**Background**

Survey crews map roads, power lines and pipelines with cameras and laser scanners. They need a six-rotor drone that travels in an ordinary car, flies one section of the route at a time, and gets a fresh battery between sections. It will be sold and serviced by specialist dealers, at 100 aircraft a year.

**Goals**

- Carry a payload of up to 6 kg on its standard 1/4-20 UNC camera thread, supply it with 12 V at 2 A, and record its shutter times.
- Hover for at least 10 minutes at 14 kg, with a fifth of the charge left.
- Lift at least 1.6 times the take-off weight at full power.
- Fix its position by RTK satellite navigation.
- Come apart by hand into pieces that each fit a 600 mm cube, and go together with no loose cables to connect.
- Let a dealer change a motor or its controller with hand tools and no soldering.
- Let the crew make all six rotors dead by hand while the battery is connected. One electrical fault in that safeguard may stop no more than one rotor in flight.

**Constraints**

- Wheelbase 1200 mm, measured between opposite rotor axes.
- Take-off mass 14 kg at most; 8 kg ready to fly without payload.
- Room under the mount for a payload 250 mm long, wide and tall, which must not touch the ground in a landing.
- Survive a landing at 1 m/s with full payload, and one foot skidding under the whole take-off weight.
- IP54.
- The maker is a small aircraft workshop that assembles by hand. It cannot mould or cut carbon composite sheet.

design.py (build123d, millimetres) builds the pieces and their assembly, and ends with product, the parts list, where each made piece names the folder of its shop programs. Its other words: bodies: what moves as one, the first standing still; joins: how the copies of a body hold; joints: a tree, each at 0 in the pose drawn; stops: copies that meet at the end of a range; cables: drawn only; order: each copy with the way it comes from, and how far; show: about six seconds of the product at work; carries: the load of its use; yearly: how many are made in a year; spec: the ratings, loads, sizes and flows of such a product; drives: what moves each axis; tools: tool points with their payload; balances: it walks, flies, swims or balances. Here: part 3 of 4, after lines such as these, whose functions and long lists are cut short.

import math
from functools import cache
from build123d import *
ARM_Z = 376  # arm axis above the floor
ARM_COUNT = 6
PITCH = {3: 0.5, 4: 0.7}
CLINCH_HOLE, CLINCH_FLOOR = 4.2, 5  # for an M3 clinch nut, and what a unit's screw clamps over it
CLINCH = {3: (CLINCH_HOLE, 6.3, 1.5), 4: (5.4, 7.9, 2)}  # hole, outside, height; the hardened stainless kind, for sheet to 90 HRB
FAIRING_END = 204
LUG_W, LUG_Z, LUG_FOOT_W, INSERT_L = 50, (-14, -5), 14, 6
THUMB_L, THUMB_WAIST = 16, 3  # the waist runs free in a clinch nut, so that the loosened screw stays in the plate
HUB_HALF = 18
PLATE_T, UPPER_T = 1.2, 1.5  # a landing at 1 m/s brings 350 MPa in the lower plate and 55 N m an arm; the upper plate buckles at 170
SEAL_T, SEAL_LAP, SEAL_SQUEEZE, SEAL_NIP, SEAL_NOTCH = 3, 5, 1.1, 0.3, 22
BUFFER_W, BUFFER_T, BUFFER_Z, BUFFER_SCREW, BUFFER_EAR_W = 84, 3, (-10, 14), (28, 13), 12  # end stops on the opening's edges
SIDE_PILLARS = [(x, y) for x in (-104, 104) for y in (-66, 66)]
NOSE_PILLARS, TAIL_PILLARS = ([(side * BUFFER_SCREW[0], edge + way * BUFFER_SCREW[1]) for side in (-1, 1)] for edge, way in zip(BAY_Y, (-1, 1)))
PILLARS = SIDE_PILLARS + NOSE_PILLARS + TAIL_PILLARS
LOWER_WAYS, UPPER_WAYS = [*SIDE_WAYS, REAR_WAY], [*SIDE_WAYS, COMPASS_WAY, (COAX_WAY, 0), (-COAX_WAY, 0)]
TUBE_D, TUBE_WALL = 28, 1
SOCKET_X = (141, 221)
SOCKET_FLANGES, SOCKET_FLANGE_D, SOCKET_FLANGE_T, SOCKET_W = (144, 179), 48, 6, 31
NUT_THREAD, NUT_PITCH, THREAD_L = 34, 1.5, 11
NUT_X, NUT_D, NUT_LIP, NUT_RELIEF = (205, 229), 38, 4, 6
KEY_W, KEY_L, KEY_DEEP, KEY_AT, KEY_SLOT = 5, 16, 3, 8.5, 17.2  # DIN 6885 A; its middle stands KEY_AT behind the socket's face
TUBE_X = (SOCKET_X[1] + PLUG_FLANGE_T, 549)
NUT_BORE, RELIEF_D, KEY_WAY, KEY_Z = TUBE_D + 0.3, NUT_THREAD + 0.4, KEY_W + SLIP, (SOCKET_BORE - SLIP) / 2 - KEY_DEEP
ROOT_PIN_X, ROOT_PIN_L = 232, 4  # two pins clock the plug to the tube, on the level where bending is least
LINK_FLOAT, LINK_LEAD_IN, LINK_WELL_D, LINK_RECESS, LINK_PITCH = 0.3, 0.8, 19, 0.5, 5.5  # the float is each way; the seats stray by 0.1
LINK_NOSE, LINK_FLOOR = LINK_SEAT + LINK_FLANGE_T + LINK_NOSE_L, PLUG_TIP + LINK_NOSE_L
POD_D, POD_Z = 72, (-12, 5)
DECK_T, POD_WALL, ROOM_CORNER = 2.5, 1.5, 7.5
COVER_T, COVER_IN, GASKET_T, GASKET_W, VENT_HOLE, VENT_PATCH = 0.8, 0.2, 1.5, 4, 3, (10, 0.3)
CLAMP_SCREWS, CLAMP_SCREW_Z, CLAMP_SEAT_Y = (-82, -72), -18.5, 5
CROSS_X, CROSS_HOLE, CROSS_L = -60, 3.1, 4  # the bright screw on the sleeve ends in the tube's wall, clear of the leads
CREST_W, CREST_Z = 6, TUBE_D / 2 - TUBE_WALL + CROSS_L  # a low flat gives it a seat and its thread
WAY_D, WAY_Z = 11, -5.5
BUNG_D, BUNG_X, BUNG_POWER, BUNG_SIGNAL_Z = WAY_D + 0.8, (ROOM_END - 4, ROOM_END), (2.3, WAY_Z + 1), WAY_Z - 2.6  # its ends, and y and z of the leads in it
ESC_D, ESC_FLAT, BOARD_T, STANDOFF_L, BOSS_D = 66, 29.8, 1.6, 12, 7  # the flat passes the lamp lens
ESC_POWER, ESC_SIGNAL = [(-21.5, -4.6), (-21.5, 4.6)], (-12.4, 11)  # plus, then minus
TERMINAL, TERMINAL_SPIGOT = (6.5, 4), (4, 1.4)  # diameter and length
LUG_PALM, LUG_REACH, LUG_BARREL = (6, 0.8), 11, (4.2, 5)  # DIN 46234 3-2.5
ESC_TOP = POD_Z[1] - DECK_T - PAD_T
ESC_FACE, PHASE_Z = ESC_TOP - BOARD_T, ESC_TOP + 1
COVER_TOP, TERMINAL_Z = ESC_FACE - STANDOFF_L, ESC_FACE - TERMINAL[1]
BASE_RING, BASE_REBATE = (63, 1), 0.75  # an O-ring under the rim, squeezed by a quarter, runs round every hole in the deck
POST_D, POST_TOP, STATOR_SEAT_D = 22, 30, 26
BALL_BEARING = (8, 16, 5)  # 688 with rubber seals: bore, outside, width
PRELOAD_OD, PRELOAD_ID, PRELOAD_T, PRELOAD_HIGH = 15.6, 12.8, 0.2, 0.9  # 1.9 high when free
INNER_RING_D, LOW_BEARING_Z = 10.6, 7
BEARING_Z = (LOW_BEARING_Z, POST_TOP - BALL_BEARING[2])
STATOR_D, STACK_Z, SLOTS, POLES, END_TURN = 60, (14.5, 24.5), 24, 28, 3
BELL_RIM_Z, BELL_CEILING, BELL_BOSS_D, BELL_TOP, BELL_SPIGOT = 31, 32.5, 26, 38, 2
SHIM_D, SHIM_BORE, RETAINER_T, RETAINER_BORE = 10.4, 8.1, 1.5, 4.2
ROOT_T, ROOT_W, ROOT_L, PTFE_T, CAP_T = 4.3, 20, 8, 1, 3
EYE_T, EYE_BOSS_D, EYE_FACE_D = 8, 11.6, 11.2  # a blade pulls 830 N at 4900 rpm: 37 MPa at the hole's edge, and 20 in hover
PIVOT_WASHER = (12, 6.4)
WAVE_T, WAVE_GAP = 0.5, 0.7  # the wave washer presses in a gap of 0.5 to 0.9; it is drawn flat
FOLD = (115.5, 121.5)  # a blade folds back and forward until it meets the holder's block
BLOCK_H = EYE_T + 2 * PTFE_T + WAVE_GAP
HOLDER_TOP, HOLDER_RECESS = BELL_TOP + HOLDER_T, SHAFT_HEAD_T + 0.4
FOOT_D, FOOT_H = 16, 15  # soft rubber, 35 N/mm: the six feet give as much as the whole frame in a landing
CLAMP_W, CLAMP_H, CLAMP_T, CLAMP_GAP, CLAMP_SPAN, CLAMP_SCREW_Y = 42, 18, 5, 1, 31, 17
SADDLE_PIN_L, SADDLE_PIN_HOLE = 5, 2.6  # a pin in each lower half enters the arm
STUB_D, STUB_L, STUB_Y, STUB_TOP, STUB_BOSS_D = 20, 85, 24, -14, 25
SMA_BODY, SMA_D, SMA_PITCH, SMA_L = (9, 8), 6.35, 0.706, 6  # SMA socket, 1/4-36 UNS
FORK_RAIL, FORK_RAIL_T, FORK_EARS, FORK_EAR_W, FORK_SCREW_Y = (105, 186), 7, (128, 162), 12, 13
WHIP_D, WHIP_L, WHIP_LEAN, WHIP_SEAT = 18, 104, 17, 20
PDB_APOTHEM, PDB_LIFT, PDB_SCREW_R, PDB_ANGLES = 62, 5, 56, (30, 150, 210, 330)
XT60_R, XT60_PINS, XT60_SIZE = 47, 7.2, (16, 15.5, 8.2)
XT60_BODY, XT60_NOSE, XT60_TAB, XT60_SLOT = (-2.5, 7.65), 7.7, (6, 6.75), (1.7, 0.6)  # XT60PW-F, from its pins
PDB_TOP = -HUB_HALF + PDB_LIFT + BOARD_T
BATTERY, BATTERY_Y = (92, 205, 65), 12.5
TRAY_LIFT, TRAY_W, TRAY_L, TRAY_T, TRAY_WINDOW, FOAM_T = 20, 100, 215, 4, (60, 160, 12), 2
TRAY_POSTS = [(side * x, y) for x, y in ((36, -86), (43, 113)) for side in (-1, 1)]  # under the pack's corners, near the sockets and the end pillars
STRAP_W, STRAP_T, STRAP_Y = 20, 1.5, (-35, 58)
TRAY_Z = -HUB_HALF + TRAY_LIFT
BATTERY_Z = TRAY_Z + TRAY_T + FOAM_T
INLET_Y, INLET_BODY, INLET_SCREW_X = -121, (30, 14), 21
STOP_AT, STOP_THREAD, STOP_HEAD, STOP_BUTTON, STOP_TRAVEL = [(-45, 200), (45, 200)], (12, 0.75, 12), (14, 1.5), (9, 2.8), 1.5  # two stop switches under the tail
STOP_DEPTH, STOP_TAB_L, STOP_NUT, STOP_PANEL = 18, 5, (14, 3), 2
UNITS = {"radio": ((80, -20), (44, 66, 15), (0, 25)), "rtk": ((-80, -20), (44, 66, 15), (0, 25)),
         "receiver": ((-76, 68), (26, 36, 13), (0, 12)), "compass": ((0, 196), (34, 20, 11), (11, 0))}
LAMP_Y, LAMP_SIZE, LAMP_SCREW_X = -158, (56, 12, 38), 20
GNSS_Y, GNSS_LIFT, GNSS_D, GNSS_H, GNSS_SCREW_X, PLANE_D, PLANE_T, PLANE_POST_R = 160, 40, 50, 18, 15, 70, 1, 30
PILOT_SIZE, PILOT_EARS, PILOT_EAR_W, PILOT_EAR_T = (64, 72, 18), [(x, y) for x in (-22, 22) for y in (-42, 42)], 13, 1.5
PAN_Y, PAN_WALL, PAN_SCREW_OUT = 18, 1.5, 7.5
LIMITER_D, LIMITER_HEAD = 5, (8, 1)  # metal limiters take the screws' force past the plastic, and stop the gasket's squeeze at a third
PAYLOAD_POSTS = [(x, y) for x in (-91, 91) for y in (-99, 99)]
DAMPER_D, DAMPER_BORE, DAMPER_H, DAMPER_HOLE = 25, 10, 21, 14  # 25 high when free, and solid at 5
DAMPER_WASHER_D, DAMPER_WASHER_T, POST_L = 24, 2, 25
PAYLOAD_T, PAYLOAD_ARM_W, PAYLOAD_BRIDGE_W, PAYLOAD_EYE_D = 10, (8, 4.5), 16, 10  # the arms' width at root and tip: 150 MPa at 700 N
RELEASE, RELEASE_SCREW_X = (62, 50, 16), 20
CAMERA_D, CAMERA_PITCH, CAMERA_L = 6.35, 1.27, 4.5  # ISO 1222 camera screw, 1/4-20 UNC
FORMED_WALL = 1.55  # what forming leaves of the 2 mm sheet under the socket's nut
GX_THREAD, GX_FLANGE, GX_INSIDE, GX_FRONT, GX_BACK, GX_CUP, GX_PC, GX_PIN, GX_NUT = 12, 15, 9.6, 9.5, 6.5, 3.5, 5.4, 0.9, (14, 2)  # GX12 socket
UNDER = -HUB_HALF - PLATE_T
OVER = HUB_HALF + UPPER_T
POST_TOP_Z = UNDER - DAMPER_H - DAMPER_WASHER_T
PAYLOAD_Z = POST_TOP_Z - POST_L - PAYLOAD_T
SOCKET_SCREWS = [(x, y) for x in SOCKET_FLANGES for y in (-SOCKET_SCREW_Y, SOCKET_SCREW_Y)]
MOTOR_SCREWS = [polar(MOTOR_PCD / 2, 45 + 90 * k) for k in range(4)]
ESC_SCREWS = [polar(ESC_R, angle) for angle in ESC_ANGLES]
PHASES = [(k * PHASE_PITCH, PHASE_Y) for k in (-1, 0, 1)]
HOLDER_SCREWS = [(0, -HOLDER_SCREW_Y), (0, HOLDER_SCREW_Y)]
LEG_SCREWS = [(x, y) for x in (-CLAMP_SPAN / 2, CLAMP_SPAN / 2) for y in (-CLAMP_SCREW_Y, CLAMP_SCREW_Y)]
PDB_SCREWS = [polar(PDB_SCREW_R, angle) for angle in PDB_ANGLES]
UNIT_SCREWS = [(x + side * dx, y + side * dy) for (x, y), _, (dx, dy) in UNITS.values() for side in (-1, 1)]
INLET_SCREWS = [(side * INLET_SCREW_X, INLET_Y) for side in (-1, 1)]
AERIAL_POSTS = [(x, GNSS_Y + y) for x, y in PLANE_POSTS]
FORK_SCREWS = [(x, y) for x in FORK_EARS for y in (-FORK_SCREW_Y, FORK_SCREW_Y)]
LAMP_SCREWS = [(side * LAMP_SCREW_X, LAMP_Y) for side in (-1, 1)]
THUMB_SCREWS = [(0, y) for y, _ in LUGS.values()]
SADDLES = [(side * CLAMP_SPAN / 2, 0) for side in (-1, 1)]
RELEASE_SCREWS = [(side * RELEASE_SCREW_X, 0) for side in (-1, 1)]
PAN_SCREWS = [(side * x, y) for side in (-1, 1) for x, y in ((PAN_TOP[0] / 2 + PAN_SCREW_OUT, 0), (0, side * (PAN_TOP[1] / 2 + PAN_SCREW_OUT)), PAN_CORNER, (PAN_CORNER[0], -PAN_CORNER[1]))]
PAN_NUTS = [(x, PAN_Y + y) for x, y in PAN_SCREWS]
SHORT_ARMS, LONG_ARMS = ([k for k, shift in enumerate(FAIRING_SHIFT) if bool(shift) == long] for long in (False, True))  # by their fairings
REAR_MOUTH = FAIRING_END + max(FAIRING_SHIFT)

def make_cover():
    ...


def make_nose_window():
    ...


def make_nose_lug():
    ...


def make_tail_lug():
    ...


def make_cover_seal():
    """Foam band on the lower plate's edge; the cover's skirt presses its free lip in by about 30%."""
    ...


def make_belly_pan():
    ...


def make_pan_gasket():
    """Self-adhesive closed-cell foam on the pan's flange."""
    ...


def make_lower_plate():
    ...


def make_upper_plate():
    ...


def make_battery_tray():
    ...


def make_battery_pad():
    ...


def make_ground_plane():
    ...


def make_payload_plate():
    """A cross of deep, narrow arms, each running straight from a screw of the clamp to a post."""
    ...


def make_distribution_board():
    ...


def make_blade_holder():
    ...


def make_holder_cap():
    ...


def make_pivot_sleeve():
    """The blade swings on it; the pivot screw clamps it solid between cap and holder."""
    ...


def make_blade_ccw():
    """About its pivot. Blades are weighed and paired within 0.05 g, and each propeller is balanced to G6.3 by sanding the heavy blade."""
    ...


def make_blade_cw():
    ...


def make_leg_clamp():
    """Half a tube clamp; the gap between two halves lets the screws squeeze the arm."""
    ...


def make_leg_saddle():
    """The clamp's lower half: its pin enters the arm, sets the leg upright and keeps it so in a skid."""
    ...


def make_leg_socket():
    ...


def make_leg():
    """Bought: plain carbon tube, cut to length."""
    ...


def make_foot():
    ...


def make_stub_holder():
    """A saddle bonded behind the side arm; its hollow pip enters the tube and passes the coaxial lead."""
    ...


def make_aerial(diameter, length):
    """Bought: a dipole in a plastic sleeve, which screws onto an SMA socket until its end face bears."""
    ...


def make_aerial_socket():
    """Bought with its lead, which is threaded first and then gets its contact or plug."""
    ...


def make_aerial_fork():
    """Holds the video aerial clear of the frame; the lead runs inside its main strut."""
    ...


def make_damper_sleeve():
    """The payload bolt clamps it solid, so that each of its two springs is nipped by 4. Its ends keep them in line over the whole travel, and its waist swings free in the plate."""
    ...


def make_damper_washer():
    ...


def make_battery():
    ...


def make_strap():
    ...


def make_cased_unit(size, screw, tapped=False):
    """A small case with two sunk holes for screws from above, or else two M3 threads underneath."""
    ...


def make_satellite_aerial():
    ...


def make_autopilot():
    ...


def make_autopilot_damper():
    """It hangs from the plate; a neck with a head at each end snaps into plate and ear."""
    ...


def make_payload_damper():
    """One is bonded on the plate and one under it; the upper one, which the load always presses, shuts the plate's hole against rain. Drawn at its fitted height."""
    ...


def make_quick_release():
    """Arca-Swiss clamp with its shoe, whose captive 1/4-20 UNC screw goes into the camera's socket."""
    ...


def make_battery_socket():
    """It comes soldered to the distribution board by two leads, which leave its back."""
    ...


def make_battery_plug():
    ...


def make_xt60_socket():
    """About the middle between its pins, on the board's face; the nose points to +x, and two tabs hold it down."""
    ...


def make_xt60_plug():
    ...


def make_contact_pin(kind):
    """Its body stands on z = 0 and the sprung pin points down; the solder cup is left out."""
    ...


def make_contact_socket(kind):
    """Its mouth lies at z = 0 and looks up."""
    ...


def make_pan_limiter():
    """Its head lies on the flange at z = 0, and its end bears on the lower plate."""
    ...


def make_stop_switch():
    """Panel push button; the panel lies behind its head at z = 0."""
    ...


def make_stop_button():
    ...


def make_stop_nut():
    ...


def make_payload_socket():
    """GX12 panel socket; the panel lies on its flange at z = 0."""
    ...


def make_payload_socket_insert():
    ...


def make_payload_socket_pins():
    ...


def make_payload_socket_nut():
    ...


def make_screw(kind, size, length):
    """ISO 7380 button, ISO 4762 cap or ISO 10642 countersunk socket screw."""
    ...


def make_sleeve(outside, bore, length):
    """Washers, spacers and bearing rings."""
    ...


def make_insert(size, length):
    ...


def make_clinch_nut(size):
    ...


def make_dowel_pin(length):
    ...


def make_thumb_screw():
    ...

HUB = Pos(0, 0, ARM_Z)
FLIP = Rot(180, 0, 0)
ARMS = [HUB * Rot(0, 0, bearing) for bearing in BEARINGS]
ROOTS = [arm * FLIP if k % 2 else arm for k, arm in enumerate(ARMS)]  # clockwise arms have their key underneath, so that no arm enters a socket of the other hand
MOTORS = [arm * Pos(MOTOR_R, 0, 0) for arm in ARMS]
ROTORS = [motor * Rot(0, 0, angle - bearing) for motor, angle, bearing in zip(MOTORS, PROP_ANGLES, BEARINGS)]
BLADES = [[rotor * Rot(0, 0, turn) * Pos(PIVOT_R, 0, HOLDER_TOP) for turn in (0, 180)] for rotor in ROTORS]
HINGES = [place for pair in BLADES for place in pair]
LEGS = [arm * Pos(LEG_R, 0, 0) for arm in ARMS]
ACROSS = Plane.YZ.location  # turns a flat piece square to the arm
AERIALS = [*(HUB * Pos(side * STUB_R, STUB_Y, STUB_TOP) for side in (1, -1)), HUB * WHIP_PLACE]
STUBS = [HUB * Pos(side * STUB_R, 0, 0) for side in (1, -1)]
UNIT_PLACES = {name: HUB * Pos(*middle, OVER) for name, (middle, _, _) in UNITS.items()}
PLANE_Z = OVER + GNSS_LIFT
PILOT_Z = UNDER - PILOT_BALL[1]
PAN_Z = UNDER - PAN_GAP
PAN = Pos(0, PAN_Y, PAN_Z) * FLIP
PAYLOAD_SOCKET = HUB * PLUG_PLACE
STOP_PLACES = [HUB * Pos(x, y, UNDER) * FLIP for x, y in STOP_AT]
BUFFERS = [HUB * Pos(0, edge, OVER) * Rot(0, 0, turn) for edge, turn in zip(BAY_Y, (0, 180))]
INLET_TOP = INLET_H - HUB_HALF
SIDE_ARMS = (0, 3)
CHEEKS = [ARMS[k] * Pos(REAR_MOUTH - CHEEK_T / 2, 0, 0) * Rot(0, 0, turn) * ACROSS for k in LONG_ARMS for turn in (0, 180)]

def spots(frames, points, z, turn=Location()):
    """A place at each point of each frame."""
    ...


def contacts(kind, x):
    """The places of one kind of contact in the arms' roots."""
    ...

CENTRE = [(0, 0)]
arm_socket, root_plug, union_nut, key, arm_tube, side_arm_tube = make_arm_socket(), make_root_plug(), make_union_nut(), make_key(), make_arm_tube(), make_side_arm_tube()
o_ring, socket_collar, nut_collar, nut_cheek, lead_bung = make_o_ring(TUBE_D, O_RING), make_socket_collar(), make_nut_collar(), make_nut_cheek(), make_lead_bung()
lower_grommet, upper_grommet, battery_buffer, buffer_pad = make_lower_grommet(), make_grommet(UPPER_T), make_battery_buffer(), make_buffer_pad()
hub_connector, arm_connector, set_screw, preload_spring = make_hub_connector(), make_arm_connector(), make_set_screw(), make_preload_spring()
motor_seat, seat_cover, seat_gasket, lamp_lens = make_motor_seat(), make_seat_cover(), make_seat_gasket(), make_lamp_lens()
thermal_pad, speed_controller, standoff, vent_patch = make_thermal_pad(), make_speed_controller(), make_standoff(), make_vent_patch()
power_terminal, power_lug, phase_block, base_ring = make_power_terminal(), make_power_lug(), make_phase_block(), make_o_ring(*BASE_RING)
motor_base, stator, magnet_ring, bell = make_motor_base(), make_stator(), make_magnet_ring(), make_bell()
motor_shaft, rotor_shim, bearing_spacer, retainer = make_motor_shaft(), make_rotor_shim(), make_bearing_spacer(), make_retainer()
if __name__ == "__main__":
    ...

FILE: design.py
    blade_holder, holder_cap, blade_ccw, blade_cw, pivot_sleeve = make_blade_holder(), make_holder_cap(), make_blade_ccw(), make_blade_cw(), make_pivot_sleeve()
    leg_clamp, leg_saddle, leg_socket, leg, foot = make_leg_clamp(), make_leg_saddle(), make_leg_socket(), make_leg(), make_foot()
    stub_holder, stub_aerial, aerial_socket = make_stub_holder(), make_aerial(STUB_D, STUB_L), make_aerial_socket()
    xt60_socket, xt60_plug, strap, pilot_damper, payload_damper = make_xt60_socket(), make_xt60_plug(), make_strap(), make_autopilot_damper(), make_payload_damper()
    thumb_screw, clinch_nut, thumb_nut, pan_limiter = make_thumb_screw(), make_clinch_nut(3), make_clinch_nut(4), make_pan_limiter()
    damper_sleeve, damper_washer = make_damper_sleeve(), make_damper_washer()
    stop_switch, stop_button, stop_nut = make_stop_switch(), make_stop_button(), make_stop_nut()
    outer_ring, inner_ring = make_sleeve(BALL_BEARING[1], INNER_RING_D + 0.4, BALL_BEARING[2]), make_sleeve(INNER_RING_D, BALL_BEARING[0], BALL_BEARING[2])
    m3x6, m3x8, m3x10 = (make_screw("ISO7380", 3, length) for length in (6, 8, 10))

    assembly = Compound(children=[
        HUB * Pos(0, 0, UNDER) * make_lower_plate(),  # Lower plate-1
        HUB * Pos(0, 0, HUB_HALF) * make_upper_plate(),  # Upper plate-1
        *[place * lower_grommet for place in spots([HUB], LOWER_WAYS, -HUB_HALF)],  # Lower grommet
        *[place * upper_grommet for place in spots([HUB], UPPER_WAYS, OVER)],  # Upper grommet
        HUB * make_cover(),  # Cover-1
        HUB * make_nose_window(),  # Nose window-1
        HUB * make_nose_lug(),  # Nose lug-1
        HUB * make_tail_lug(),  # Tail lug-1
        *[place * make_insert(4, INSERT_L) for place in spots([HUB], THUMB_SCREWS, LUG_Z[1])],  # Lug insert
        *[place * thumb_nut for place in spots([HUB], THUMB_SCREWS, UNDER, FLIP)],  # Thumb screw nut
        *[place * thumb_screw for place in spots([HUB], THUMB_SCREWS, UNDER - CLINCH[4][2], FLIP)],  # Thumb screw
        HUB * Pos(0, 0, -HUB_HALF) * make_cover_seal(),  # Cover seal-1
        *[ARMS[k] * Pos(FAIRING_END - SEAL_T, 0, 0) * ACROSS * socket_collar for k in SHORT_ARMS],  # Socket collar
        *[ARMS[k] * Pos(REAR_MOUTH - SEAL_T, 0, 0) * ACROSS * nut_collar for k in LONG_ARMS],  # Nut collar
        *[place * nut_cheek for place in CHEEKS],  # Nut cheek
        *[place * make_sleeve(6, 3, 2 * HUB_HALF) for place in spots([HUB], PILLARS, -HUB_HALF)],  # Hub pillar
        *[place * m3x8 for place in spots([HUB], SIDE_PILLARS, OVER) + spots([HUB], PILLARS, UNDER, FLIP)],  # Pillar screw
        HUB * PAN * make_belly_pan(),  # Belly pan-1
        HUB * Pos(0, PAN_Y, PAN_Z) * make_pan_gasket(),  # Pan gasket-1
        *[place * pan_limiter for place in spots([HUB], PAN_NUTS, PAN_Z - PAN_WALL)],  # Pan limiter
        *[place * clinch_nut for place in spots([HUB], PAN_NUTS, -HUB_HALF)],  # Pan nut
        *[place * m3x8 for place in spots([HUB], PAN_NUTS, PAN_Z - PAN_WALL - LIMITER_HEAD[1], FLIP)],  # Pan screw
        # Arms
        *[root * arm_socket for root in ROOTS],  # Arm socket
        *[root * hub_connector for root in ROOTS],  # Hub connector
        *[place * make_contact_socket("power") for place in contacts("power", LINK_NOSE - LINK_RECESS)],  # Power socket
        *[place * make_contact_socket("signal") for place in contacts("signal", LINK_NOSE - LINK_RECESS)],  # Signal socket
        *[place * make_contact_socket("coax") for place in contacts("coax", LINK_NOSE - LINK_RECESS)],  # Coax socket
        *[root * Pos(SOCKET_FLANGES[1], 0, HUB_HALF) * set_screw for root in ROOTS],  # Connector screw
        *[place * m3x6 for place in spots(ARMS, SOCKET_SCREWS, UNDER, FLIP)],  # Lower socket screw
        *[place * m3x6 for place in spots(ARMS, SOCKET_SCREWS, OVER)],  # Upper socket screw
        *[root * root_plug for root in ROOTS],  # Root plug
        *[root * arm_connector for root in ROOTS],  # Arm connector
        *[place * make_contact_pin("power") for place in contacts("power", LINK_FLOOR)],  # Power pin
        *[place * make_contact_pin("signal") for place in contacts("signal", LINK_FLOOR)],  # Signal pin
        *[place * make_contact_pin("coax") for place in contacts("coax", LINK_FLOOR)],  # Coax pin
        *[arm * Rot(turn, 0, 0) * Pos(ROOT_PIN_X, 0, TUBE_D / 2 - ROOT_PIN_L - 0.1) * make_dowel_pin(ROOT_PIN_L) for arm in ARMS for turn in (-90, 90)],  # Root pin
        *[root * Pos(SOCKET_X[1] - KEY_AT, 0, KEY_Z) * key for root in ROOTS],  # Arm key
        *[arm * union_nut for arm in ARMS],  # Union nut
        *[arm * Pos(NUT_X[1] - NUT_LIP / 2, 0, 0) * ACROSS * o_ring for arm in ARMS],  # Nut O-ring
        *[place * side_arm_tube for place in (ARMS[0], ARMS[3] * FLIP)],  # Side arm tube
        *[ARMS[k] * arm_tube for k in (1, 2, 4, 5)],  # Arm tube
        # Seats and speed controllers
        *[motor * motor_seat for motor in MOTORS],  # Motor seat
        *[motor * Pos(BUNG_X[0], 0, WAY_Z) * ACROSS * lead_bung for motor in MOTORS],  # Lead bung
        *[place * make_screw("ISO4762", 3, 12) for place in spots(MOTORS, [(x, CLAMP_SEAT_Y) for x in CLAMP_SCREWS], CLAMP_SCREW_Z, Rot(-90, 0, 0))],  # Clamp screw
        *[place * make_screw("ISO7380", 3, CROSS_L) for place in spots(MOTORS, [(CROSS_X, 0)], CREST_Z)],  # Cross screw

        *[place * thermal_pad for place in spots(MOTORS, CENTRE, ESC_TOP)],  # Thermal pad
        *[place * speed_controller for place in spots(MOTORS, CENTRE, ESC_TOP, FLIP)],  # Speed controller
        *[place * make_contact_socket("power") for place in spots(MOTORS, PHASES, ESC_TOP)],  # Phase socket
        *[place * power_terminal for place in spots(MOTORS, ESC_POWER, ESC_FACE, FLIP)],  # Power terminal
        *[place * power_lug for place in spots(MOTORS, ESC_POWER, TERMINAL_Z, FLIP)],  # Power lug
        *[place * make_screw("ISO7380", 3, 5) for place in spots(MOTORS, ESC_POWER, TERMINAL_Z - LUG_PALM[1], FLIP)],  # Terminal screw
        *[place * standoff for place in spots(MOTORS, ESC_SCREWS, ESC_FACE, FLIP)],  # Standoff
        *[place * lamp_lens for place in spots(MOTORS, CENTRE, POD_Z[0])],  # Lamp lens
        *[place * seat_gasket for place in spots(MOTORS, CENTRE, COVER_TOP)],  # Seat gasket
        *[place * seat_cover for place in spots(MOTORS, CENTRE, COVER_TOP)],  # Seat cover
        *[place * vent_patch for place in spots(MOTORS, CENTRE, COVER_TOP)],  # Vent patch
        *[place * m3x6 for place in spots(MOTORS, ESC_SCREWS, COVER_TOP - COVER_T, FLIP)],  # Seat cover screw
        # Motors
        *[motor * motor_base for motor in MOTORS],  # Motor base
        *[place * base_ring for place in spots(MOTORS, CENTRE, POD_Z[1] + BASE_REBATE / 2)],  # Base O-ring
        *[motor * phase_block for motor in MOTORS],  # Phase block
        *[place * make_contact_pin("power") for place in spots(MOTORS, PHASES, PHASE_Z)],  # Phase pin
        *[place * make_screw("ISO10642", 3, 8) for place in spots(MOTORS, MOTOR_SCREWS, POD_Z[1] - DECK_T, FLIP)],  # Motor screw
        *[motor * stator for motor in MOTORS],  # Stator
        *[motor * Pos(0, 0, z) * outer_ring for motor in MOTORS for z in BEARING_Z],  # Bearing outer ring
        *[motor * Pos(0, 0, z) * inner_ring for motor in MOTORS for z in BEARING_Z],  # Bearing inner ring
        *[place * preload_spring for place in spots(MOTORS, CENTRE, BEARING_Z[1] - PRELOAD_HIGH)],  # Preload spring
        *[rotor * bell for rotor in ROTORS],  # Bell
        *[rotor * magnet_ring for rotor in ROTORS],  # Magnet ring
        *[rotor * motor_shaft for rotor in ROTORS],  # Motor shaft
        *[place * rotor_shim for place in spots(ROTORS, CENTRE, POST_TOP)],  # Rotor shim
        *[place * bearing_spacer for place in spots(ROTORS, CENTRE, LOW_BEARING_Z + BALL_BEARING[2])],  # Bearing spacer
        *[place * retainer for place in spots(ROTORS, CENTRE, LOW_BEARING_Z - RETAINER_T)],  # Retainer
        *[place * make_screw("ISO7380", 4, 8) for place in spots(ROTORS, CENTRE, LOW_BEARING_Z - RETAINER_T, FLIP)],  # Shaft screw
        # Propellers
        *[place * blade_holder for place in spots(ROTORS, CENTRE, BELL_TOP)],  # Blade holder
        *[place * holder_cap for place in spots(ROTORS, CENTRE, HOLDER_TOP + BLOCK_H)],  # Holder cap
        *[place * make_screw("ISO7380", 3, 25) for place in spots(ROTORS, HOLDER_SCREWS, HOLDER_TOP + BLOCK_H + CAP_T)],  # Holder screw
        *[place * Pos(0, 0, PTFE_T + EYE_T / 2) * blade_ccw for pair in BLADES[0::2] for place in pair],  # Blade CCW
        *[place * Pos(0, 0, PTFE_T + EYE_T / 2) * blade_cw for pair in BLADES[1::2] for place in pair],  # Blade CW
        *[place * make_sleeve(*PIVOT_WASHER, PTFE_T) for place in HINGES],  # Lower friction washer
        *[place * make_sleeve(*PIVOT_WASHER, PTFE_T) for place in spots(HINGES, CENTRE, PTFE_T + EYE_T)],  # Upper friction washer
        *[place * make_sleeve(*PIVOT_WASHER, WAVE_T) for place in spots(HINGES, CENTRE, BLOCK_H - WAVE_GAP)],  # Wave washer
        *[place * pivot_sleeve for place in HINGES],  # Pivot sleeve
        *[place * make_screw("ISO7380", 3, 20) for place in spots(HINGES, CENTRE, BLOCK_H + CAP_T)],  # Pivot screw
        # Legs
        *[place * ACROSS * Pos(0, 0, -CLAMP_T / 2) * leg_clamp for place in spots(LEGS, SADDLES, 0)],  # Leg clamp
        *[place * ACROSS * Pos(0, 0, -CLAMP_T / 2) * leg_saddle for place in spots(LEGS, SADDLES, 0, FLIP)],  # Leg saddle
        *[place * make_dowel_pin(SADDLE_PIN_L) for place in spots(LEGS, SADDLES, -CLAMP_H)],  # Saddle pin
        *[place * make_screw("ISO4762", 3, 40) for place in spots(LEGS, LEG_SCREWS, CLAMP_H)],  # Leg screw
        *[place * leg_socket for place in spots(LEGS, CENTRE, -CLAMP_H)],  # Leg socket
        *[place * leg for place in spots(LEGS, CENTRE, FOOT_H - ARM_Z)],  # Leg
        *[place * foot for place in spots(LEGS, CENTRE, -ARM_Z)],  # Foot
        # Aerials
        *[place * stub_holder for place in STUBS],  # Stub holder
        *[place * aerial_socket for place in AERIALS],  # Aerial socket
        *[place * stub_aerial for place in AERIALS[:2]],  # Stub aerial
        HUB * make_aerial_fork(),  # Aerial fork-1
        AERIALS[2] * make_aerial(WHIP_D, WHIP_L),  # Video aerial-1
        *[place * clinch_nut for place in spots([HUB], FORK_SCREWS, -HUB_HALF)],  # Fork nut
        *[place * m3x10 for place in spots([HUB], FORK_SCREWS, UNDER - FORK_RAIL_T, FLIP)],  # Fork screw
        # Supply
        HUB * Pos(0, 0, PDB_TOP - BOARD_T) * make_distribution_board(),  # Distribution board-1
        *[place * make_sleeve(6, 3.2, PDB_LIFT) for place in spots([HUB], PDB_SCREWS, -HUB_HALF)],  # Board spacer
        *[place * m3x10 for place in spots([HUB], PDB_SCREWS, PDB_TOP)],  # Board screw
        *[place * clinch_nut for place in spots([HUB], PDB_SCREWS, UNDER, FLIP)],  # Board nut
        *[arm * Pos(XT60_R, 0, PDB_TOP) * xt60_socket for arm in ARMS],  # Arm power socket
        *[arm * Pos(XT60_R + XT60_BODY[1], 0, PDB_TOP + XT60_SIZE[2] / 2) * xt60_plug for arm in ARMS],  # Arm power plug
        *[place * make_sleeve(6, 3, TRAY_LIFT) for place in spots([HUB], TRAY_POSTS, -HUB_HALF)],  # Tray post
        *[place * m3x6 for place in spots([HUB], TRAY_POSTS, UNDER, FLIP)],  # Tray post screw
        HUB * Pos(0, 0, TRAY_Z) * make_battery_tray(),  # Battery tray-1
        *[place * make_screw("ISO10642", 3, 10) for place in spots([HUB], TRAY_POSTS, TRAY_Z + TRAY_T)],  # Tray screw
        HUB * Pos(0, 0, TRAY_Z + TRAY_T) * make_battery_pad(),  # Battery pad-1
        HUB * Pos(0, BATTERY_Y, BATTERY_Z) * make_battery(),  # Battery-1
        *[HUB * Pos(0, y, TRAY_Z) * strap for y in STRAP_Y],  # Battery strap
        *[place * battery_buffer for place in BUFFERS],  # Battery buffer
        *[place * Pos(0, BUFFER_T, sum(BUFFER_Z) / 2) * Rot(-90, 0, 0) * buffer_pad for place in BUFFERS],  # Buffer pad
        *[place * m3x10 for place in spots([HUB], NOSE_PILLARS + TAIL_PILLARS, OVER + BUFFER_T)],  # Buffer screw
        HUB * Pos(0, INLET_Y, -HUB_HALF) * make_battery_socket(),  # Battery socket-1
        *[place * clinch_nut for place in spots([HUB], INLET_SCREWS, UNDER, FLIP)],  # Inlet nut
        *[place * m3x10 for place in spots([HUB], INLET_SCREWS, CLINCH_FLOOR - HUB_HALF)],  # Inlet screw
        HUB * Pos(0, INLET_Y, INLET_TOP) * make_battery_plug(),  # Battery plug-1
        *[place * stop_switch for place in STOP_PLACES],  # Stop switch
        *[place * stop_button for place in STOP_PLACES],  # Stop button
        *[place * Pos(0, 0, STOP_PANEL - PLATE_T) * stop_nut for place in STOP_PLACES],  # Stop switch nut
        # Avionics
        UNIT_PLACES["radio"] * make_cased_unit(*UNITS["radio"][1:]),  # Data radio-1
        UNIT_PLACES["rtk"] * make_cased_unit(*UNITS["rtk"][1:]),  # RTK receiver-1
        UNIT_PLACES["receiver"] * make_cased_unit(*UNITS["receiver"][1:]),  # Control receiver-1
        UNIT_PLACES["compass"] * make_cased_unit(*UNITS["compass"][1:]),  # Compass-1
        *[place * clinch_nut for place in spots([HUB], UNIT_SCREWS, HUB_HALF, FLIP)],  # Unit nut
        *[place * m3x10 for place in spots([HUB], UNIT_SCREWS, OVER + CLINCH_FLOOR)],  # Unit screw
        *[place * make_sleeve(6, 3, GNSS_LIFT) for place in spots([HUB], AERIAL_POSTS, OVER)],  # Aerial post
        *[place * m3x6 for place in spots([HUB], AERIAL_POSTS, HUB_HALF, FLIP)],  # Aerial post screw
        HUB * Pos(0, GNSS_Y, PLANE_Z) * make_ground_plane(),  # Ground plane-1
        *[place * m3x6 for place in spots([HUB], AERIAL_POSTS, PLANE_Z + PLANE_T)],  # Ground plane screw
        HUB * Pos(0, GNSS_Y, PLANE_Z + PLANE_T) * make_satellite_aerial(),  # Satellite aerial-1
        *[HUB * Pos(side * GNSS_SCREW_X, GNSS_Y, PLANE_Z) * FLIP * m3x6 for side in (-1, 1)],  # Satellite aerial screw
        HUB * Pos(0, LAMP_Y, -HUB_HALF) * make_cased_unit(LAMP_SIZE, (LAMP_SCREW_X, 0), tapped=True),  # Status lamp-1
        *[place * m3x6 for place in spots([HUB], LAMP_SCREWS, UNDER, FLIP)],  # Lamp screw
        *[place * pilot_damper for place in spots([HUB], PILOT_EARS, PILOT_Z)],  # Autopilot damper
        HUB * Pos(0, 0, PILOT_Z) * make_autopilot(),  # Autopilot-1
        # Payload mount
        *[place * payload_damper for place in spots([HUB], PAYLOAD_POSTS, -HUB_HALF) + spots([HUB], PAYLOAD_POSTS, UNDER, FLIP)],  # Payload damper
        *[place * damper_sleeve for place in spots([HUB], PAYLOAD_POSTS, UNDER - DAMPER_H)],  # Damper sleeve
        *[place * damper_washer for z in (DAMPER_H - HUB_HALF, POST_TOP_Z) for place in spots([HUB], PAYLOAD_POSTS, z)],  # Damper washer
        *[place * make_screw("ISO4762", 4, 55) for place in spots([HUB], PAYLOAD_POSTS, DAMPER_H + DAMPER_WASHER_T - HUB_HALF)],  # Payload bolt
        *[place * make_sleeve(8, 4, POST_L) for place in spots([HUB], PAYLOAD_POSTS, PAYLOAD_Z + PAYLOAD_T)],  # Payload post
        HUB * Pos(0, 0, PAYLOAD_Z) * make_payload_plate(),  # Payload plate-1
        *[place * make_screw("ISO7380", 4, 20) for place in spots([HUB], PAYLOAD_POSTS, PAYLOAD_Z, FLIP)],  # Payload plate screw
        HUB * Pos(0, 0, PAYLOAD_Z) * make_quick_release(),  # Quick release-1
        *[place * make_screw("ISO7380", 4, 16) for place in spots([HUB], RELEASE_SCREWS, PAYLOAD_Z + PAYLOAD_T)],  # Release screw
        PAYLOAD_SOCKET * make_payload_socket(),  # Payload socket-1
        PAYLOAD_SOCKET * make_payload_socket_insert(),  # Payload socket insert-1
        PAYLOAD_SOCKET * make_payload_socket_pins(),  # Payload socket pins-1
        PAYLOAD_SOCKET * Pos(0, 0, FORMED_WALL - GX_NUT[1]) * make_payload_socket_nut(),  # Payload socket nut-1
    ])

# ======== Product

def made(folder, material, finish, **more):
    return {"folder": folder, "material": material, "finish": finish, **more}


def bought(name, material, finish, grams, *threads, **more):
    return {"bought": name, "material": material, "finish": finish, "grams": grams, "threads": list(threads), **more}


def screw(name, finish="stainless steel"):
    return {"bought": name, "finish": finish}


def thread(d, start, end, male=False, pitch=None):
    return {"male": male, "d": d, "pitch": pitch or PITCH[d], "from": list(start), "to": list(end)}


def spacer(size, length, grams):
    return bought(f"aluminium round spacer M{size} x {length}, threaded, outside {2 * size}", "aluminium", BLACK, grams, thread(size, (0, 0, 0), (0, 0, length)))


def tapped_unit(name, material, finish, grams, x):
    return bought(name, material, finish, grams, *[thread(3, (side * x, 0, 0), (side * x, 0, 6)) for side in (-1, 1)])


def aerial(name):
    return bought(f"{name}, 50 ohm, SMA plug", "ABS", "black plastic", 16, thread(SMA_D, (0, 0, 0), (0, 0, -SMA_L - 1), pitch=SMA_PITCH))


def copies(name, count, group=0):
    """The names of so many copies; group counts the arms, from 0."""
    return [f"{name}-{group * count + n + 1}" for n in range(count)]


def at(place, point=(0, 0, 0)):
    return [round(v, 3) for v in (place * Pos(*point)).position]


def toward(place, way):
    return [round(v, 5) for v in (place * Pos(*way)).position - place.position]


def put(names, way, travel=60):
    return {"put": [names] if isinstance(names, str) else names, "from": list(way), "travel": travel}


def cable(d, finish, place, *route):
    """route: points, each with the way in which the cable runs there."""
    return {"d": d, "finish": finish, "through": [["frame", at(place, point), toward(place, way)] for point, way in route]}


def cores(finishes, apart, *route):
    """Thin cores in the hub, side by side about the route."""
    def beside(point, way, share):
        along = Vector(way).normalized()
        return tuple(Vector(point) + (Vector(apart) - along * along.dot(Vector(apart))) * share), way
    return [cable(1.6, finish, HUB, *[beside(*stop, k - (len(finishes) - 1) / 2) for stop in route]) for k, finish in enumerate(finishes)]


BLACK, CARBON, WHITE, GREY = "black anodised", "#2b2c31 plastic", "#f2f4f8 plastic", "#3d3f47 plastic"
AL6061, AL7075, AL5052, LAMINATE = "aluminium 6061-T6", "aluminium 7075-T6", "aluminium 5052-H32", "phenolic laminate"
ABOVE, BELOW, EAST, WEST, NORTH, SOUTH = (0, 0, 1), (0, 0, -1), (1, 0, 0), (-1, 0, 0), (0, 1, 0), (0, -1, 0)
RANGE = range(ARM_COUNT)
TUBES = ["Side arm tube-1", "Arm tube-1", "Arm tube-2", "Side arm tube-2", "Arm tube-3", "Arm tube-4"]
BLADE_NAMES = [copies("Blade CW" if k % 2 else "Blade CCW", 2, k // 2) for k in RANGE]
SPIN = [-1 if k % 2 else 1 for k in RANGE]
MOTOR_KIT = "frameless brushless outrunner motor 6010, 300 KV, 24 slots and 28 poles, 25.2 V 45 A"
XT60, QS8 = "XT60 keyed connector pair, XT60PW-F board socket and cable plug, 60 A", "QS8-S anti-spark connector, 110 A, 300 A peak"
STOP = "panel push button 12 mm, latching, flush, one pole, 2 A"
BULLET = "gold-plated bullet connector 3.5 mm, 60 A"
ARM_TUBE = f"roll-wrapped carbon fibre tube {TUBE_D} x {TUBE_D - 2 * TUBE_WALL} x {TUBE_X[1] - TUBE_X[0]}"
GX12 = "GX aviation connector, 12 mm panel socket, 6 pins, 125 V, 3 A"

# Screws in metal go in with thread locker, which the joins leave out; the thumb screws have a nylon patch instead
PIECES = {
    "Cover": made("cover", "ASA", WHITE),
    "Nose window": made("nose_window", "resin", "#15161a plastic"),
    "Nose lug": made("nose_lug", "ASA", WHITE),
    "Tail lug": made("tail_lug", "ASA", WHITE),
    "Cover seal": made("cover_seal", "foam", "black rubber"),
    "Socket collar": made("socket_collar", "foam", "black rubber"),
    "Nut collar": made("nut_collar", "foam", "black rubber"),
    "Nut cheek": made("nut_cheek", "foam", "black rubber"),
    "Belly pan": made("belly_pan", "ASA", CARBON),
    "Pan gasket": made("pan_gasket", "foam", "black rubber"),
    "Lower plate": made("lower_plate", AL7075, BLACK),
    "Upper plate": made("upper_plate", AL7075, BLACK),
    "Battery tray": made("battery_tray", LAMINATE, CARBON),
    "Battery pad": made("battery_pad", "foam", "black rubber"),
    "Battery buffer": made("battery_buffer", "PA12", "black plastic"),
    "Buffer pad": made("buffer_pad", "foam", "black rubber"),
    "Ground plane": made("ground_plane", AL5052, "plain aluminium"),
    "Payload plate": made("payload_plate", AL6061, BLACK),
    "Damper sleeve": made("damper_sleeve", AL6061, BLACK),
    "Damper washer": made("damper_washer", AL6061, BLACK),
    "Distribution board": made("distribution_board", "FR4", "green"),
    "Arm socket": made("arm_socket", AL6061, BLACK, threads=[thread(NUT_THREAD, (SOCKET_X[1] - THREAD_L, 0, 0), (SOCKET_X[1], 0, 0), True, NUT_PITCH)]),
    "Root plug": made("root_plug", AL6061, BLACK),
    "Union nut": made("union_nut", AL6061, BLACK, threads=[thread(NUT_THREAD, (NUT_X[0], 0, 0), (NUT_X[1] - NUT_LIP - NUT_RELIEF, 0, 0), False, NUT_PITCH)]),
    "Hub connector": made("hub_connector", LAMINATE, "black plastic"),
    "Arm connector": made("arm_connector", LAMINATE, "black plastic"),
    "Motor seat": made("motor_seat", AL6061, BLACK),
    "Seat cover": made("seat_cover", AL5052, BLACK),
    "Seat gasket": made("seat_gasket", "foam", "black rubber"),
    "Lead bung": made("lead_bung", "rubber EPDM", "black rubber"),
    "Lamp lens": made("lamp_lens", "acrylic", "#e6e6e6 plastic"),
    "Thermal pad": made("thermal_pad", "silicone", "#8fa6c4 rubber"),
    "Speed controller": made("speed_controller", "FR4", "green"),
    "Motor base": made("motor_base", AL6061, BLACK),
    "Phase block": made("phase_block", LAMINATE, "black plastic"),
    "Bell": made("bell", AL6061, BLACK),
    "Motor shaft": made("motor_shaft", "stainless steel 303", "stainless steel"),
    "Rotor shim": made("rotor_shim", "brass C360", "brass"),
    "Bearing spacer": made("bearing_spacer", AL6061, "plain aluminium"),
    "Retainer": made("retainer", "brass C360", "brass"),
    "Blade holder": made("blade_holder", AL6061, BLACK),
    "Holder cap": made("holder_cap", AL6061, BLACK),
    "Pivot sleeve": made("pivot_sleeve", "brass C360", "brass"),
    "Blade CCW": made("blade_ccw", "PA6-GF30", GREY),
    "Blade CW": made("blade_cw", "PA6-GF30", GREY),
    "Leg clamp": made("leg_clamp", AL6061, BLACK),
    "Leg saddle": made("leg_saddle", AL6061, BLACK),
    "Leg socket": made("leg_socket", AL6061, BLACK),
    "Stub holder": made("stub_holder", "PA12", "black plastic"),
    "Aerial fork": made("aerial_fork", "PA12", "black plastic"),
    "Stator": bought(MOTOR_KIT, "copper on silicon steel", "copper", 92),
    "Magnet ring": bought(MOTOR_KIT, "steel and neodymium magnets", "blackened steel", 58),
    "Bearing outer ring": {"bought": "BEARING 688"},
    "Bearing inner ring": {"bought": "BEARING 688"},
    "Battery": bought("lithium polymer battery pack 6S, 25.2 V, 22 Ah, 25 C, with protection board, 250 A fuse and thermistor", "lithium polymer", "#1d3557 plastic", 2500),
    "Battery strap": bought("hook-and-loop battery strap, 20 mm", "fabric", "black fabric", 7),
    "Battery socket": bought(f"{QS8}, right-angle socket with two ears", "PA6", "#e0b000 plastic", 22),
    "Battery plug": bought(f"{QS8}, cable plug with its sheath", "PA6", "#e0b000 plastic", 20),
    "Arm power socket": bought(XT60, "PA6", "#e0b000 plastic", 3.5),
    "Arm power plug": bought(XT60, "PA6", "#e0b000 plastic", 3.5),
    **{name: bought(f"{BULLET}, socket", "brass", "gold", 0.6) for name in ("Power socket", "Phase socket")},
    **{name: bought(f"{BULLET}, pin", "brass", "gold", 0.7) for name in ("Power pin", "Phase pin")},
    "Signal socket": bought("turned contact size 20, 1 mm, 5 A, socket", "brass", "gold", 0.15),
    "Signal pin": bought("turned contact size 20, 1 mm, 5 A, pin", "brass", "gold", 0.12),
    "Coax socket": bought("sliding coaxial contact size 12 for RG178, 50 ohm, 3 GHz, socket", "brass", "gold", 0.9),
    "Coax pin": bought("sliding coaxial contact size 12 for RG178, 50 ohm, 3 GHz, pin", "brass", "gold", 0.8),
    "Power terminal": bought("solder-in screw terminal M3, 6.5 x 4, tinned brass, 50 A", "brass", "tin", 1, thread(3, (0, 0, TERMINAL[1]), (0, 0, -TERMINAL_SPIGOT[1]))),
    "Power lug": bought("bare ring terminal DIN 46234, 2.5 mm2, M3", "copper", "tin", 0.55),
    "Vent patch": bought("self-adhesive vent patch 10 mm, a microporous membrane on a polyester backing, IP67", "polyester", "white plastic", 0.02),
    "Stop switch": bought(STOP, "stainless steel 304", "stainless steel", 5, thread(STOP_THREAD[0], (0, 0, 0), (0, 0, -STOP_THREAD[2]), True, STOP_THREAD[1])),
    "Stop button": bought(STOP, "stainless steel 304", "stainless steel", 0.8),
    "Stop switch nut": bought(STOP, "nickel brass", "nickel", 1.1, thread(STOP_THREAD[0], (0, 0, -STOP_PANEL), (0, 0, -STOP_PANEL - STOP_NUT[1]), False, STOP_THREAD[1])),
    "Autopilot": bought("autopilot with gyroscopes, accelerometers and barometer, 2 x 5 V 2.5 W", "aluminium", "#c8641e paint", 70),
    "Data radio": bought("data and video radio, three MMCX ports, 12 V 6 W", "aluminium", "dark grey paint", 60),
    "RTK receiver": bought("RTK satellite receiver with shutter-time input, 5 V 2 W", "aluminium", "dark grey paint", 55),
    "Control receiver": bought("2.4 GHz control receiver, MMCX port, 5 V 0.5 W", "aluminium", "dark grey paint", 14),
    "Compass": bought("three-axis compass module, 5 V 0.1 W", "ABS", "black plastic", 9),
    "Status lamp": tapped_unit("LED lamp module with brass inserts, 5 V 1 W", "PC", "#d8d8d8 plastic", 20, LAMP_SCREW_X),
    "Satellite aerial": tapped_unit("dual-band RTK patch aerial with brass inserts, 50 mm, SMA lead", "ASA", "white plastic", 45, GNSS_SCREW_X),
    "Stub aerial": aerial("stub dipole aerial 20 x 85"),
    "Video aerial": aerial("5.8 GHz dipole aerial 18 x 104"),
    "Aerial socket": bought("SMA socket with RG178 lead, 50 ohm", "brass", "brass", 4, thread(SMA_D, (0, 0, 0), (0, 0, -SMA_L), True, SMA_PITCH)),
    "Autopilot damper": bought("hollow snap-in damping ball 14 x 12 for 6 mm holes, silicone, 30 Shore A, 0.3 N/mm", "silicone", "#7fa8d8 rubber", 0.8),
    "Payload damper": bought("hollow buffer of microcellular polyurethane 25 x 25, bore 10, 10 N/mm", "polyurethane foam", "#d9c48a rubber", 4.1),
    "Quick release": bought("Arca-Swiss quick-release clamp and shoe, 1/4-20 UNC", "aluminium", BLACK, 85,
                            *[thread(4, (side * RELEASE_SCREW_X, 0, 0), (side * RELEASE_SCREW_X, 0, -9)) for side in (-1, 1)],
                            thread(CAMERA_D, (0, 0, -RELEASE[2]), (0, 0, -RELEASE[2] - CAMERA_L), True, CAMERA_PITCH)),
    "Payload socket": bought(GX12, "zinc alloy, nickel plated", "nickel", 5.2, thread(GX_THREAD, (0, 0, 0), (0, 0, GX_FRONT), True, 1)),
    "Payload socket insert": bought(GX12, "phenolic", "black plastic", 0.6),
    "Payload socket pins": bought(GX12, "brass, silver plated", "brass", 0.49),
    "Payload socket nut": bought(GX12, "brass, nickel plated", "nickel", 1, thread(GX_THREAD, (0, 0, GX_NUT[1]), (0, 0, 2 * GX_NUT[1]), False, 1)),
    **{name: bought(ARM_TUBE, "carbon fibre", "#34353c plastic", 42.6) for name in ("Arm tube", "Side arm tube")},
    "Leg": bought("roll-wrapped carbon fibre tube 14 x 12 x 340", "carbon fibre", "#18181a plastic", 21.5),
    "Foot": bought("rubber buffer foot 16 x 15 with a ribbed plug for 14 mm tube, 45 Shore A", "rubber", "black rubber", 4.8),
    "Lower friction washer": bought("ptfe washer M6, 6.4 x 12 x 1", "ptfe", "black plastic", 0.18),
    "Upper friction washer": bought("ptfe washer M6, 6.4 x 12 x 1", "ptfe", "black plastic", 0.18),
    "Wave washer": screw("DIN137 M6"),
    "Preload spring": bought("wave spring washer for bearing 625, 15.6 x 12.8 x 0.2, 20 N", "spring steel", "bright steel", 0.098, flexible=True),
    "Thumb screw": bought("captive knurled thumb screw M4 x 16, waisted, with collar and nylon patch, head 16 x 9.5", "stainless steel 303", "stainless steel", 8.8,
                          thread(4, (0, 0, INSERT_L - THUMB_L), (0, 0, -THUMB_L), True)),
    "Thumb screw nut": screw("CLINCH M4"),
    "Standoff": bought("male-female hexagon standoff M3 x 12 + 6, 5.5 across flats, aluminium", "aluminium", "plain aluminium", 0.85,
                       thread(3, (0, 0, -0.75), (0, 0, -6), True), thread(3, (0, 0, STANDOFF_L), (0, 0, 6))),
    "Hub pillar": spacer(3, 2 * HUB_HALF, 2.2),
    "Tray post": spacer(3, TRAY_LIFT, 1.2),
    "Aerial post": spacer(3, GNSS_LIFT, 2.4),
    "Payload post": spacer(4, POST_L, 2.7),
    "Board spacer": bought("aluminium round spacer M3 x 5, plain, outside 6", "aluminium", "plain aluminium", 0.27),
    "Pan limiter": bought("headed compression limiter M3, knurled, aluminium, 5 x 2.5, head 8 x 1", "aluminium", "plain aluminium", 0.18),
    "Root pin": screw("ISO2338 2.5x4"),
    "Saddle pin": screw("ISO2338 2.5x5"),
    "Connector screw": screw("ISO4026 M3x8"),
    "Lug insert": {"bought": "INSERT M4x6"},
    "Arm key": bought("parallel key DIN6885 A 5 x 5 x 16, steel C45", "steel C45", "zinc steel", 2.9),
    "Nut O-ring": {"bought": "ORING 28x1.5"},
    "Base O-ring": {"bought": "ORING 63x1"},
    "Seat cover screw": bought("button head sealing screw M3 x 6, with an O-ring under the head", "stainless steel 304", "stainless steel", 0.55, thread(3, (0, 0, 0), (0, 0, -6), True)),
    "Lower grommet": bought("rubber top-hat bushing 13.8 x 10 x 5, collar 18 x 2", "rubber", "black rubber", 0.75, flexible=True),
    "Upper grommet": bought(f"rubber grommet for a 14 mm hole, 14 x 10, {UPPER_T} mm panel", "rubber", "black rubber", 1.04, flexible=True),
    **{name: screw("CLINCH M3") for name in ("Board nut", "Fork nut", "Unit nut", "Pan nut", "Inlet nut")},
    **{name: screw("ISO7380 M3x6") for name in ("Lower socket screw", "Upper socket screw", "Tray post screw", "Aerial post screw", "Ground plane screw", "Satellite aerial screw", "Lamp screw")},
    **{name: screw("ISO7380 M3x8") for name in ("Pillar screw", "Pan screw")},
    **{name: screw("ISO7380 M3x10") for name in ("Board screw", "Fork screw", "Unit screw", "Inlet screw", "Buffer screw")},
    "Cross screw": screw("ISO7380 M3x4"),
    "Terminal screw": screw("ISO7380 M3x5"),
    "Payload plate screw": screw("ISO7380 M4x20"),
    "Release screw": screw("ISO7380 M4x16"),
    "Pivot screw": screw("ISO7380 M3x20"),
    "Holder screw": screw("ISO7380 M3x25", "blackened steel"),
    "Shaft screw": screw("ISO7380 M4x8"),  # the drive's torque does not pass through it
    "Payload bolt": screw("ISO4762 M4x55"),
    "Clamp screw": screw("ISO4762 M3x12", "blackened steel"),
    "Leg screw": screw("ISO4762 M3x40", "blackened steel"),
    "Motor screw": screw("ISO10642 M3x8"),
    "Tray screw": screw("ISO10642 M3x10"),
}

ROTOR_PARTS = {"Bell": 1, "Magnet ring": 1, "Motor shaft": 1, "Rotor shim": 1, "Bearing spacer": 1, "Retainer": 1, "Shaft screw": 1, "Bearing inner ring": 2, "Blade holder": 1, "Holder cap": 1,
               "Holder screw": 2, "Lower friction washer": 2, "Upper friction washer": 2, "Wave washer": 2, "Pivot sleeve": 2, "Pivot screw": 2}
BODIES, STOPS = {"frame": ["Lower plate-1"], **{f"stop button {n}": [f"Stop button-{n}"] for n in (1, 2)}}, []
JOINTS = [{"name": f"stop button {n}", "type": "slide", "on": "frame", "moves": f"stop button {n}", "at": at(place, (0, 0, STOP_HEAD[1])), "axis": ABOVE, "range": [0, STOP_TRAVEL],
           "holds_by": [f"Stop button-{n}", f"Stop switch-{n}"]} for n, place in enumerate(STOP_PLACES, 1)]
SOCKET_COLLARS, NUT_COLLARS, NUT_CHEEKS = copies("Socket collar", len(SHORT_ARMS)), copies("Nut collar", len(LONG_ARMS)), copies("Nut cheek", len(CHEEKS))
PAN_LIMITERS = copies("Pan limiter", len(PAN_SCREWS))
# The contacts of each arm's two connector halves
SOCKETS, PINS = ([copies(f"Power {half}", 2, k) + copies(f"Signal {half}", 3, k) + [f"Coax {half}-{n}" for n, side in enumerate(SIDE_ARMS, 1) if side == k] for k in RANGE] for half in ("socket", "pin"))
LOWER_GROMMETS, UPPER_GROMMETS, UNIT_NUTS = copies("Lower grommet", len(LOWER_WAYS)), copies("Upper grommet", len(UPPER_WAYS)), copies("Unit nut", len(UNIT_SCREWS))
NUTS_ON_TOP, NUTS_BELOW = copies("Fork nut", 4) + copies("Pan nut", len(PAN_NUTS)), copies("Board nut", 4) + copies("Inlet nut", 2) + copies("Thumb screw nut", 2)
JOINS = [
    *[[name, "Cover-1", "glue"] for name in ("Nose window-1", "Nose lug-1", "Tail lug-1", *NUT_COLLARS)],
    ["Lug insert-1", "Nose lug-1", "press"], ["Lug insert-2", "Tail lug-1", "press"],  # knurled, and melted in
    *[[name, "Lower plate-1", "glue"] for name in ("Cover seal-1", *NUT_CHEEKS, *copies("Payload damper", 8))],
    ["Battery pad-1", "Battery tray-1", "glue"], ["Pan gasket-1", "Belly pan-1", "glue"], *[[name, "Belly pan-1", "press"] for name in PAN_LIMITERS],
    *[[f"Buffer pad-{n}", f"Battery buffer-{n}", "glue"] for n in (1, 2)],
    *[[collar, f"Arm socket-{k + 1}", "press"] for collar, k in zip(SOCKET_COLLARS, SHORT_ARMS)],  # foam that grips its seat once the slit is taped shut
    *[[nut, "Lower plate-1", "press"] for nut in NUTS_ON_TOP + NUTS_BELOW], *[[nut, "Upper plate-1", "press"] for nut in UNIT_NUTS],
    *[[ball, held, "snap"] for ball in copies("Autopilot damper", 4) for held in ("Lower plate-1", "Autopilot-1")],
    ["Battery plug-1", "Battery socket-1", "press"],  # its sprung contacts grip with about 40 N
    *[[name, "Lower plate-1", "glue"] for name in LOWER_GROMMETS], *[[name, "Upper plate-1", "snap"] for name in UPPER_GROMMETS],
    *[[f"Stub holder-{n}", f"Side arm tube-{n}", "glue"] for n in (1, 2)],
    *[[socket, seat, "glue"] for socket, seat in zip(copies("Aerial socket", 3), ("Stub holder-1", "Stub holder-2", "Aerial fork-1"))],
    *[[strap, held, "tie"] for strap in copies("Battery strap", 2) for held in ("Battery-1", "Battery tray-1")],  # closed by hook and loop
    ["Payload socket insert-1", "Payload socket-1", "press"],  # it comes fixed in its shell
]

for k, n in enumerate(range(1, ARM_COUNT + 1)):
    BODIES[f"rotor {n}"] = [name for piece, count in ROTOR_PARTS.items() for name in copies(piece, count, k)]
    JOINTS.append({"name": f"rotor {n}", "type": "hinge", "on": "frame", "moves": f"rotor {n}", "at": at(MOTORS[k], (0, 0, sum(STACK_Z) / 2)), "axis": ABOVE})
    for side, place, blade, washer in zip("ab", BLADES[k], BLADE_NAMES[k], copies("Upper friction washer", 2, k)):
        BODIES[f"blade {n}{side}"] = [blade]
        JOINTS.append({"name": f"blade {n}{side}", "type": "hinge", "on": f"rotor {n}", "moves": f"blade {n}{side}", "at": at(place, (0, 0, PTFE_T + EYE_T / 2)),
                       "axis": ABOVE, "range": sorted([-SPIN[k] * FOLD[0], SPIN[k] * FOLD[1]]), "holds_by": [washer, blade]})
        STOPS += [{"joint": f"blade {n}{side}", "at": end, "between": [blade, f"Blade holder-{n}"]} for end in JOINTS[-1]["range"]]
    JOINS += [[f"Root plug-{n}", TUBES[k], "glue"], [f"Arm key-{n}", f"Root plug-{n}", "glue"], [f"Motor seat-{n}", TUBES[k], "clamp"], [f"Lamp lens-{n}", f"Motor seat-{n}", "glue"],
              [f"Stator-{n}", f"Motor base-{n}", "glue"], [f"Magnet ring-{n}", f"Bell-{n}", "glue"], [f"Motor shaft-{n}", f"Bell-{n}", "press"],
              [f"Leg-{n}", f"Leg socket-{n}", "glue"], [f"Foot-{n}", f"Leg-{n}", "press"], [f"Arm power socket-{n}", "Distribution board-1", "solder"],
              [f"Thermal pad-{n}", f"Speed controller-{n}", "glue"], [f"Lead bung-{n}", f"Motor seat-{n}", "press"], [f"Phase block-{n}", f"Motor base-{n}", "glue"],
              *[[f"{name}-{n}", f"Seat cover-{n}", "glue"] for name in ("Seat gasket", "Vent patch")], *[[pin, f"Phase block-{n}", "glue"] for pin in copies("Phase pin", 3, k)],
              *[[name, f"Speed controller-{n}", "solder"] for name in copies("Phase socket", 3, k) + copies("Power terminal", 2, k)],
              *[[name, f"Hub connector-{n}", "glue"] for name in SOCKETS[k]], *[[name, f"Arm connector-{n}", "glue"] for name in PINS[k]],
              [copies("Bearing outer ring", 2, k)[0], f"Motor base-{n}", "press"], [f"Rotor shim-{n}", f"Motor shaft-{n}", "glue"], [f"Arm connector-{n}", f"Root plug-{n}", "glue"],
              *[[pin, f"Root plug-{n}", "glue"] for pin in copies("Root pin", 2, k)], *[[*pair, "glue"] for pair in zip(copies("Saddle pin", 2, k), copies("Leg saddle", 2, k))],
              *[[half, TUBES[k], "clamp"] for half in copies("Leg clamp", 2, k) + copies("Leg saddle", 2, k)]]


def socket_steps(k):
    """Fits the hub's connector half, with its leads, into a socket, and stands that on the lower plate."""
    n = k + 1
    return [{"group": f"hub half {n}", "steps": [{"put": [f"Hub connector-{n}"]}, put(SOCKETS[k], toward(ROOTS[k], EAST), 25)]},
            {"group": f"socket {n}", "steps": [{"put": [f"Arm socket-{n}"]}, put(f"@hub half {n}", toward(ROOTS[k], EAST)), put(f"Connector screw-{n}", toward(ROOTS[k], ABOVE))]},
            put(f"@socket {n}", ABOVE)]


def arm_steps(k):
    """Builds motor, drive unit and arm aside, then plugs the arm in and fits its leg and propeller."""
    n, out, side = k + 1, toward(ARMS[k], EAST), toward(ARMS[k], NORTH)
    low, high = zip(copies("Bearing outer ring", 2, k), copies("Bearing inner ring", 2, k))
    pins, saddles = copies("Root pin", 2, k), copies("Leg saddle", 2, k)
    stub = [put(f"Stub holder-{k // 3 + 1}", NORTH), put(f"Aerial socket-{k // 3 + 1}", BELOW)] if TUBES[k].startswith("Side") else []
    return [
        {"group": f"rotor {n}", "steps": [{"put": [f"Bell-{n}"]}, put(f"Motor shaft-{n}", ABOVE), put(f"Magnet ring-{n}", BELOW), put(f"Rotor shim-{n}", BELOW)]},
        {"group": f"motor {n}", "steps": [{"put": [f"Motor base-{n}"]}, put(list(low), BELOW), put(f"Bearing spacer-{n}", ABOVE), put(f"Preload spring-{n}", ABOVE),
                                          put(list(high), ABOVE), put(f"Phase block-{n}", ABOVE), put(f"Stator-{n}", ABOVE), put(copies("Phase pin", 3, k), BELOW),
                                          put(f"@rotor {n}", ABOVE), put(f"Retainer-{n}", BELOW), put(f"Shaft screw-{n}", BELOW), put(f"Base O-ring-{n}", BELOW)]},
        {"group": f"controller {n}", "steps": [{"put": [f"Speed controller-{n}"]}, put(copies("Phase socket", 3, k) + copies("Power terminal", 2, k), BELOW), put(f"Thermal pad-{n}", ABOVE)]},
        {"group": f"lid {n}", "steps": [{"put": [f"Seat cover-{n}"]}, put([f"Seat gasket-{n}", f"Vent patch-{n}"], ABOVE)]},
        {"group": f"arm half {n}", "steps": [{"put": [f"Arm connector-{n}"]}, put(PINS[k], toward(ARMS[k], WEST), 30)]},
        {"group": f"nut {n}", "steps": [{"put": [f"Union nut-{n}"]}, put(f"Nut O-ring-{n}", out, 20)]},
        {"group": f"seat {n}", "steps": [{"put": [f"Motor seat-{n}"]}, put(f"Lead bung-{n}", toward(ARMS[k], WEST))]},
        {"group": f"arm {n}", "steps": [
            {"put": [TUBES[k]]}, put(f"Root plug-{n}", toward(ARMS[k], WEST)), put(pins[0], side), put(pins[1], toward(ARMS[k], SOUTH)), put(f"Arm key-{n}", toward(ROOTS[k], ABOVE)),
            put(f"@nut {n}", out, 380), *stub, put(f"@seat {n}", out), put(f"@arm half {n}", toward(ARMS[k], WEST)),
            put(f"Cross screw-{n}", ABOVE), put(copies("Clamp screw", 2, k), side), put(f"@motor {n}", ABOVE), put(copies("Motor screw", 4, k), BELOW),
            # The supply's leads hang down out of the pod's neck while the controller goes in or comes out
            put(f"@controller {n}", BELOW), put(copies("Standoff", 3, k), BELOW), put(copies("Power lug", 2, k), BELOW), put(copies("Terminal screw", 2, k), BELOW),
            put(f"Lamp lens-{n}", BELOW), put(f"@lid {n}", BELOW), put(copies("Seat cover screw", 3, k), BELOW)]},
        put(f"@arm {n}", out, 80),
        {"group": f"leg {n}", "steps": [{"put": [f"Leg socket-{n}"]}, put(f"Leg-{n}", BELOW), put(f"Foot-{n}", BELOW)]},
        *[{"group": saddle, "steps": [{"put": [saddle]}, put(pin, BELOW)]} for saddle, pin in zip(saddles, copies("Saddle pin", 2, k))],
        put(copies("Leg clamp", 2, k), ABOVE), *[put(f"@{saddle}", BELOW) for saddle in saddles], put(f"@leg {n}", BELOW), put(copies("Leg screw", 4, k), ABOVE),
        {"group": f"propeller {n}", "steps": [
            {"put": [f"Blade holder-{n}"]}, put(copies("Pivot sleeve", 2, k), ABOVE), put(copies("Lower friction washer", 2, k), ABOVE), put(BLADE_NAMES[k], ABOVE),
            put(copies("Upper friction washer", 2, k), ABOVE), put(copies("Wave washer", 2, k), ABOVE), put(f"Holder cap-{n}", ABOVE), put(copies("Pivot screw", 2, k), ABOVE)]},
        put(f"@propeller {n}", ABOVE), put(copies("Holder screw", 2, k), ABOVE),
    ]


ORDER = [
    {"put": ["Lower plate-1"]},
    put(NUTS_ON_TOP, ABOVE), put(NUTS_BELOW, BELOW),     put(LOWER_GROMMETS, ABOVE),
    put(copies("Stop switch", 2) + copies("Stop button", 2), BELOW), put(copies("Stop switch nut", 2), ABOVE),
    *[step for k in RANGE for step in socket_steps(k)], put(copies("Lower socket screw", 24), BELOW), put("Cover seal-1", ABOVE), put(NUT_CHEEKS, ABOVE),
    put(copies("Tray post", 4), ABOVE), put(copies("Tray post screw", 4), BELOW), put("Status lamp-1", ABOVE), put(copies("Lamp screw", 2), BELOW),
    {"group": "autopilot", "steps": [{"put": ["Autopilot-1"]}, put(copies("Autopilot damper", 4), ABOVE)]}, put("@autopilot", BELOW),
    # The XT60 plugs come on the hub connectors' leads, and are drawn in their sockets from the start
    {"group": "board", "steps": [{"put": ["Distribution board-1"]}, *[put([f"Arm power socket-{k + 1}", f"Arm power plug-{k + 1}"], ABOVE) for k in RANGE]]},
    put(copies("Board spacer", 4), ABOVE), put("@board", ABOVE), put("Battery socket-1", ABOVE), put(copies("Board screw", 4), ABOVE), put(copies("Inlet screw", 2), ABOVE),
    put(copies("Payload damper", 4), ABOVE), put(copies("Payload damper", 4, 1), BELOW), put(copies("Damper sleeve", 4), ABOVE, 80), put(copies("Damper washer", 4), ABOVE),
    put(copies("Payload bolt", 4), ABOVE, 80), put(copies("Damper washer", 4, 1), BELOW), put(copies("Payload post", 4), BELOW),
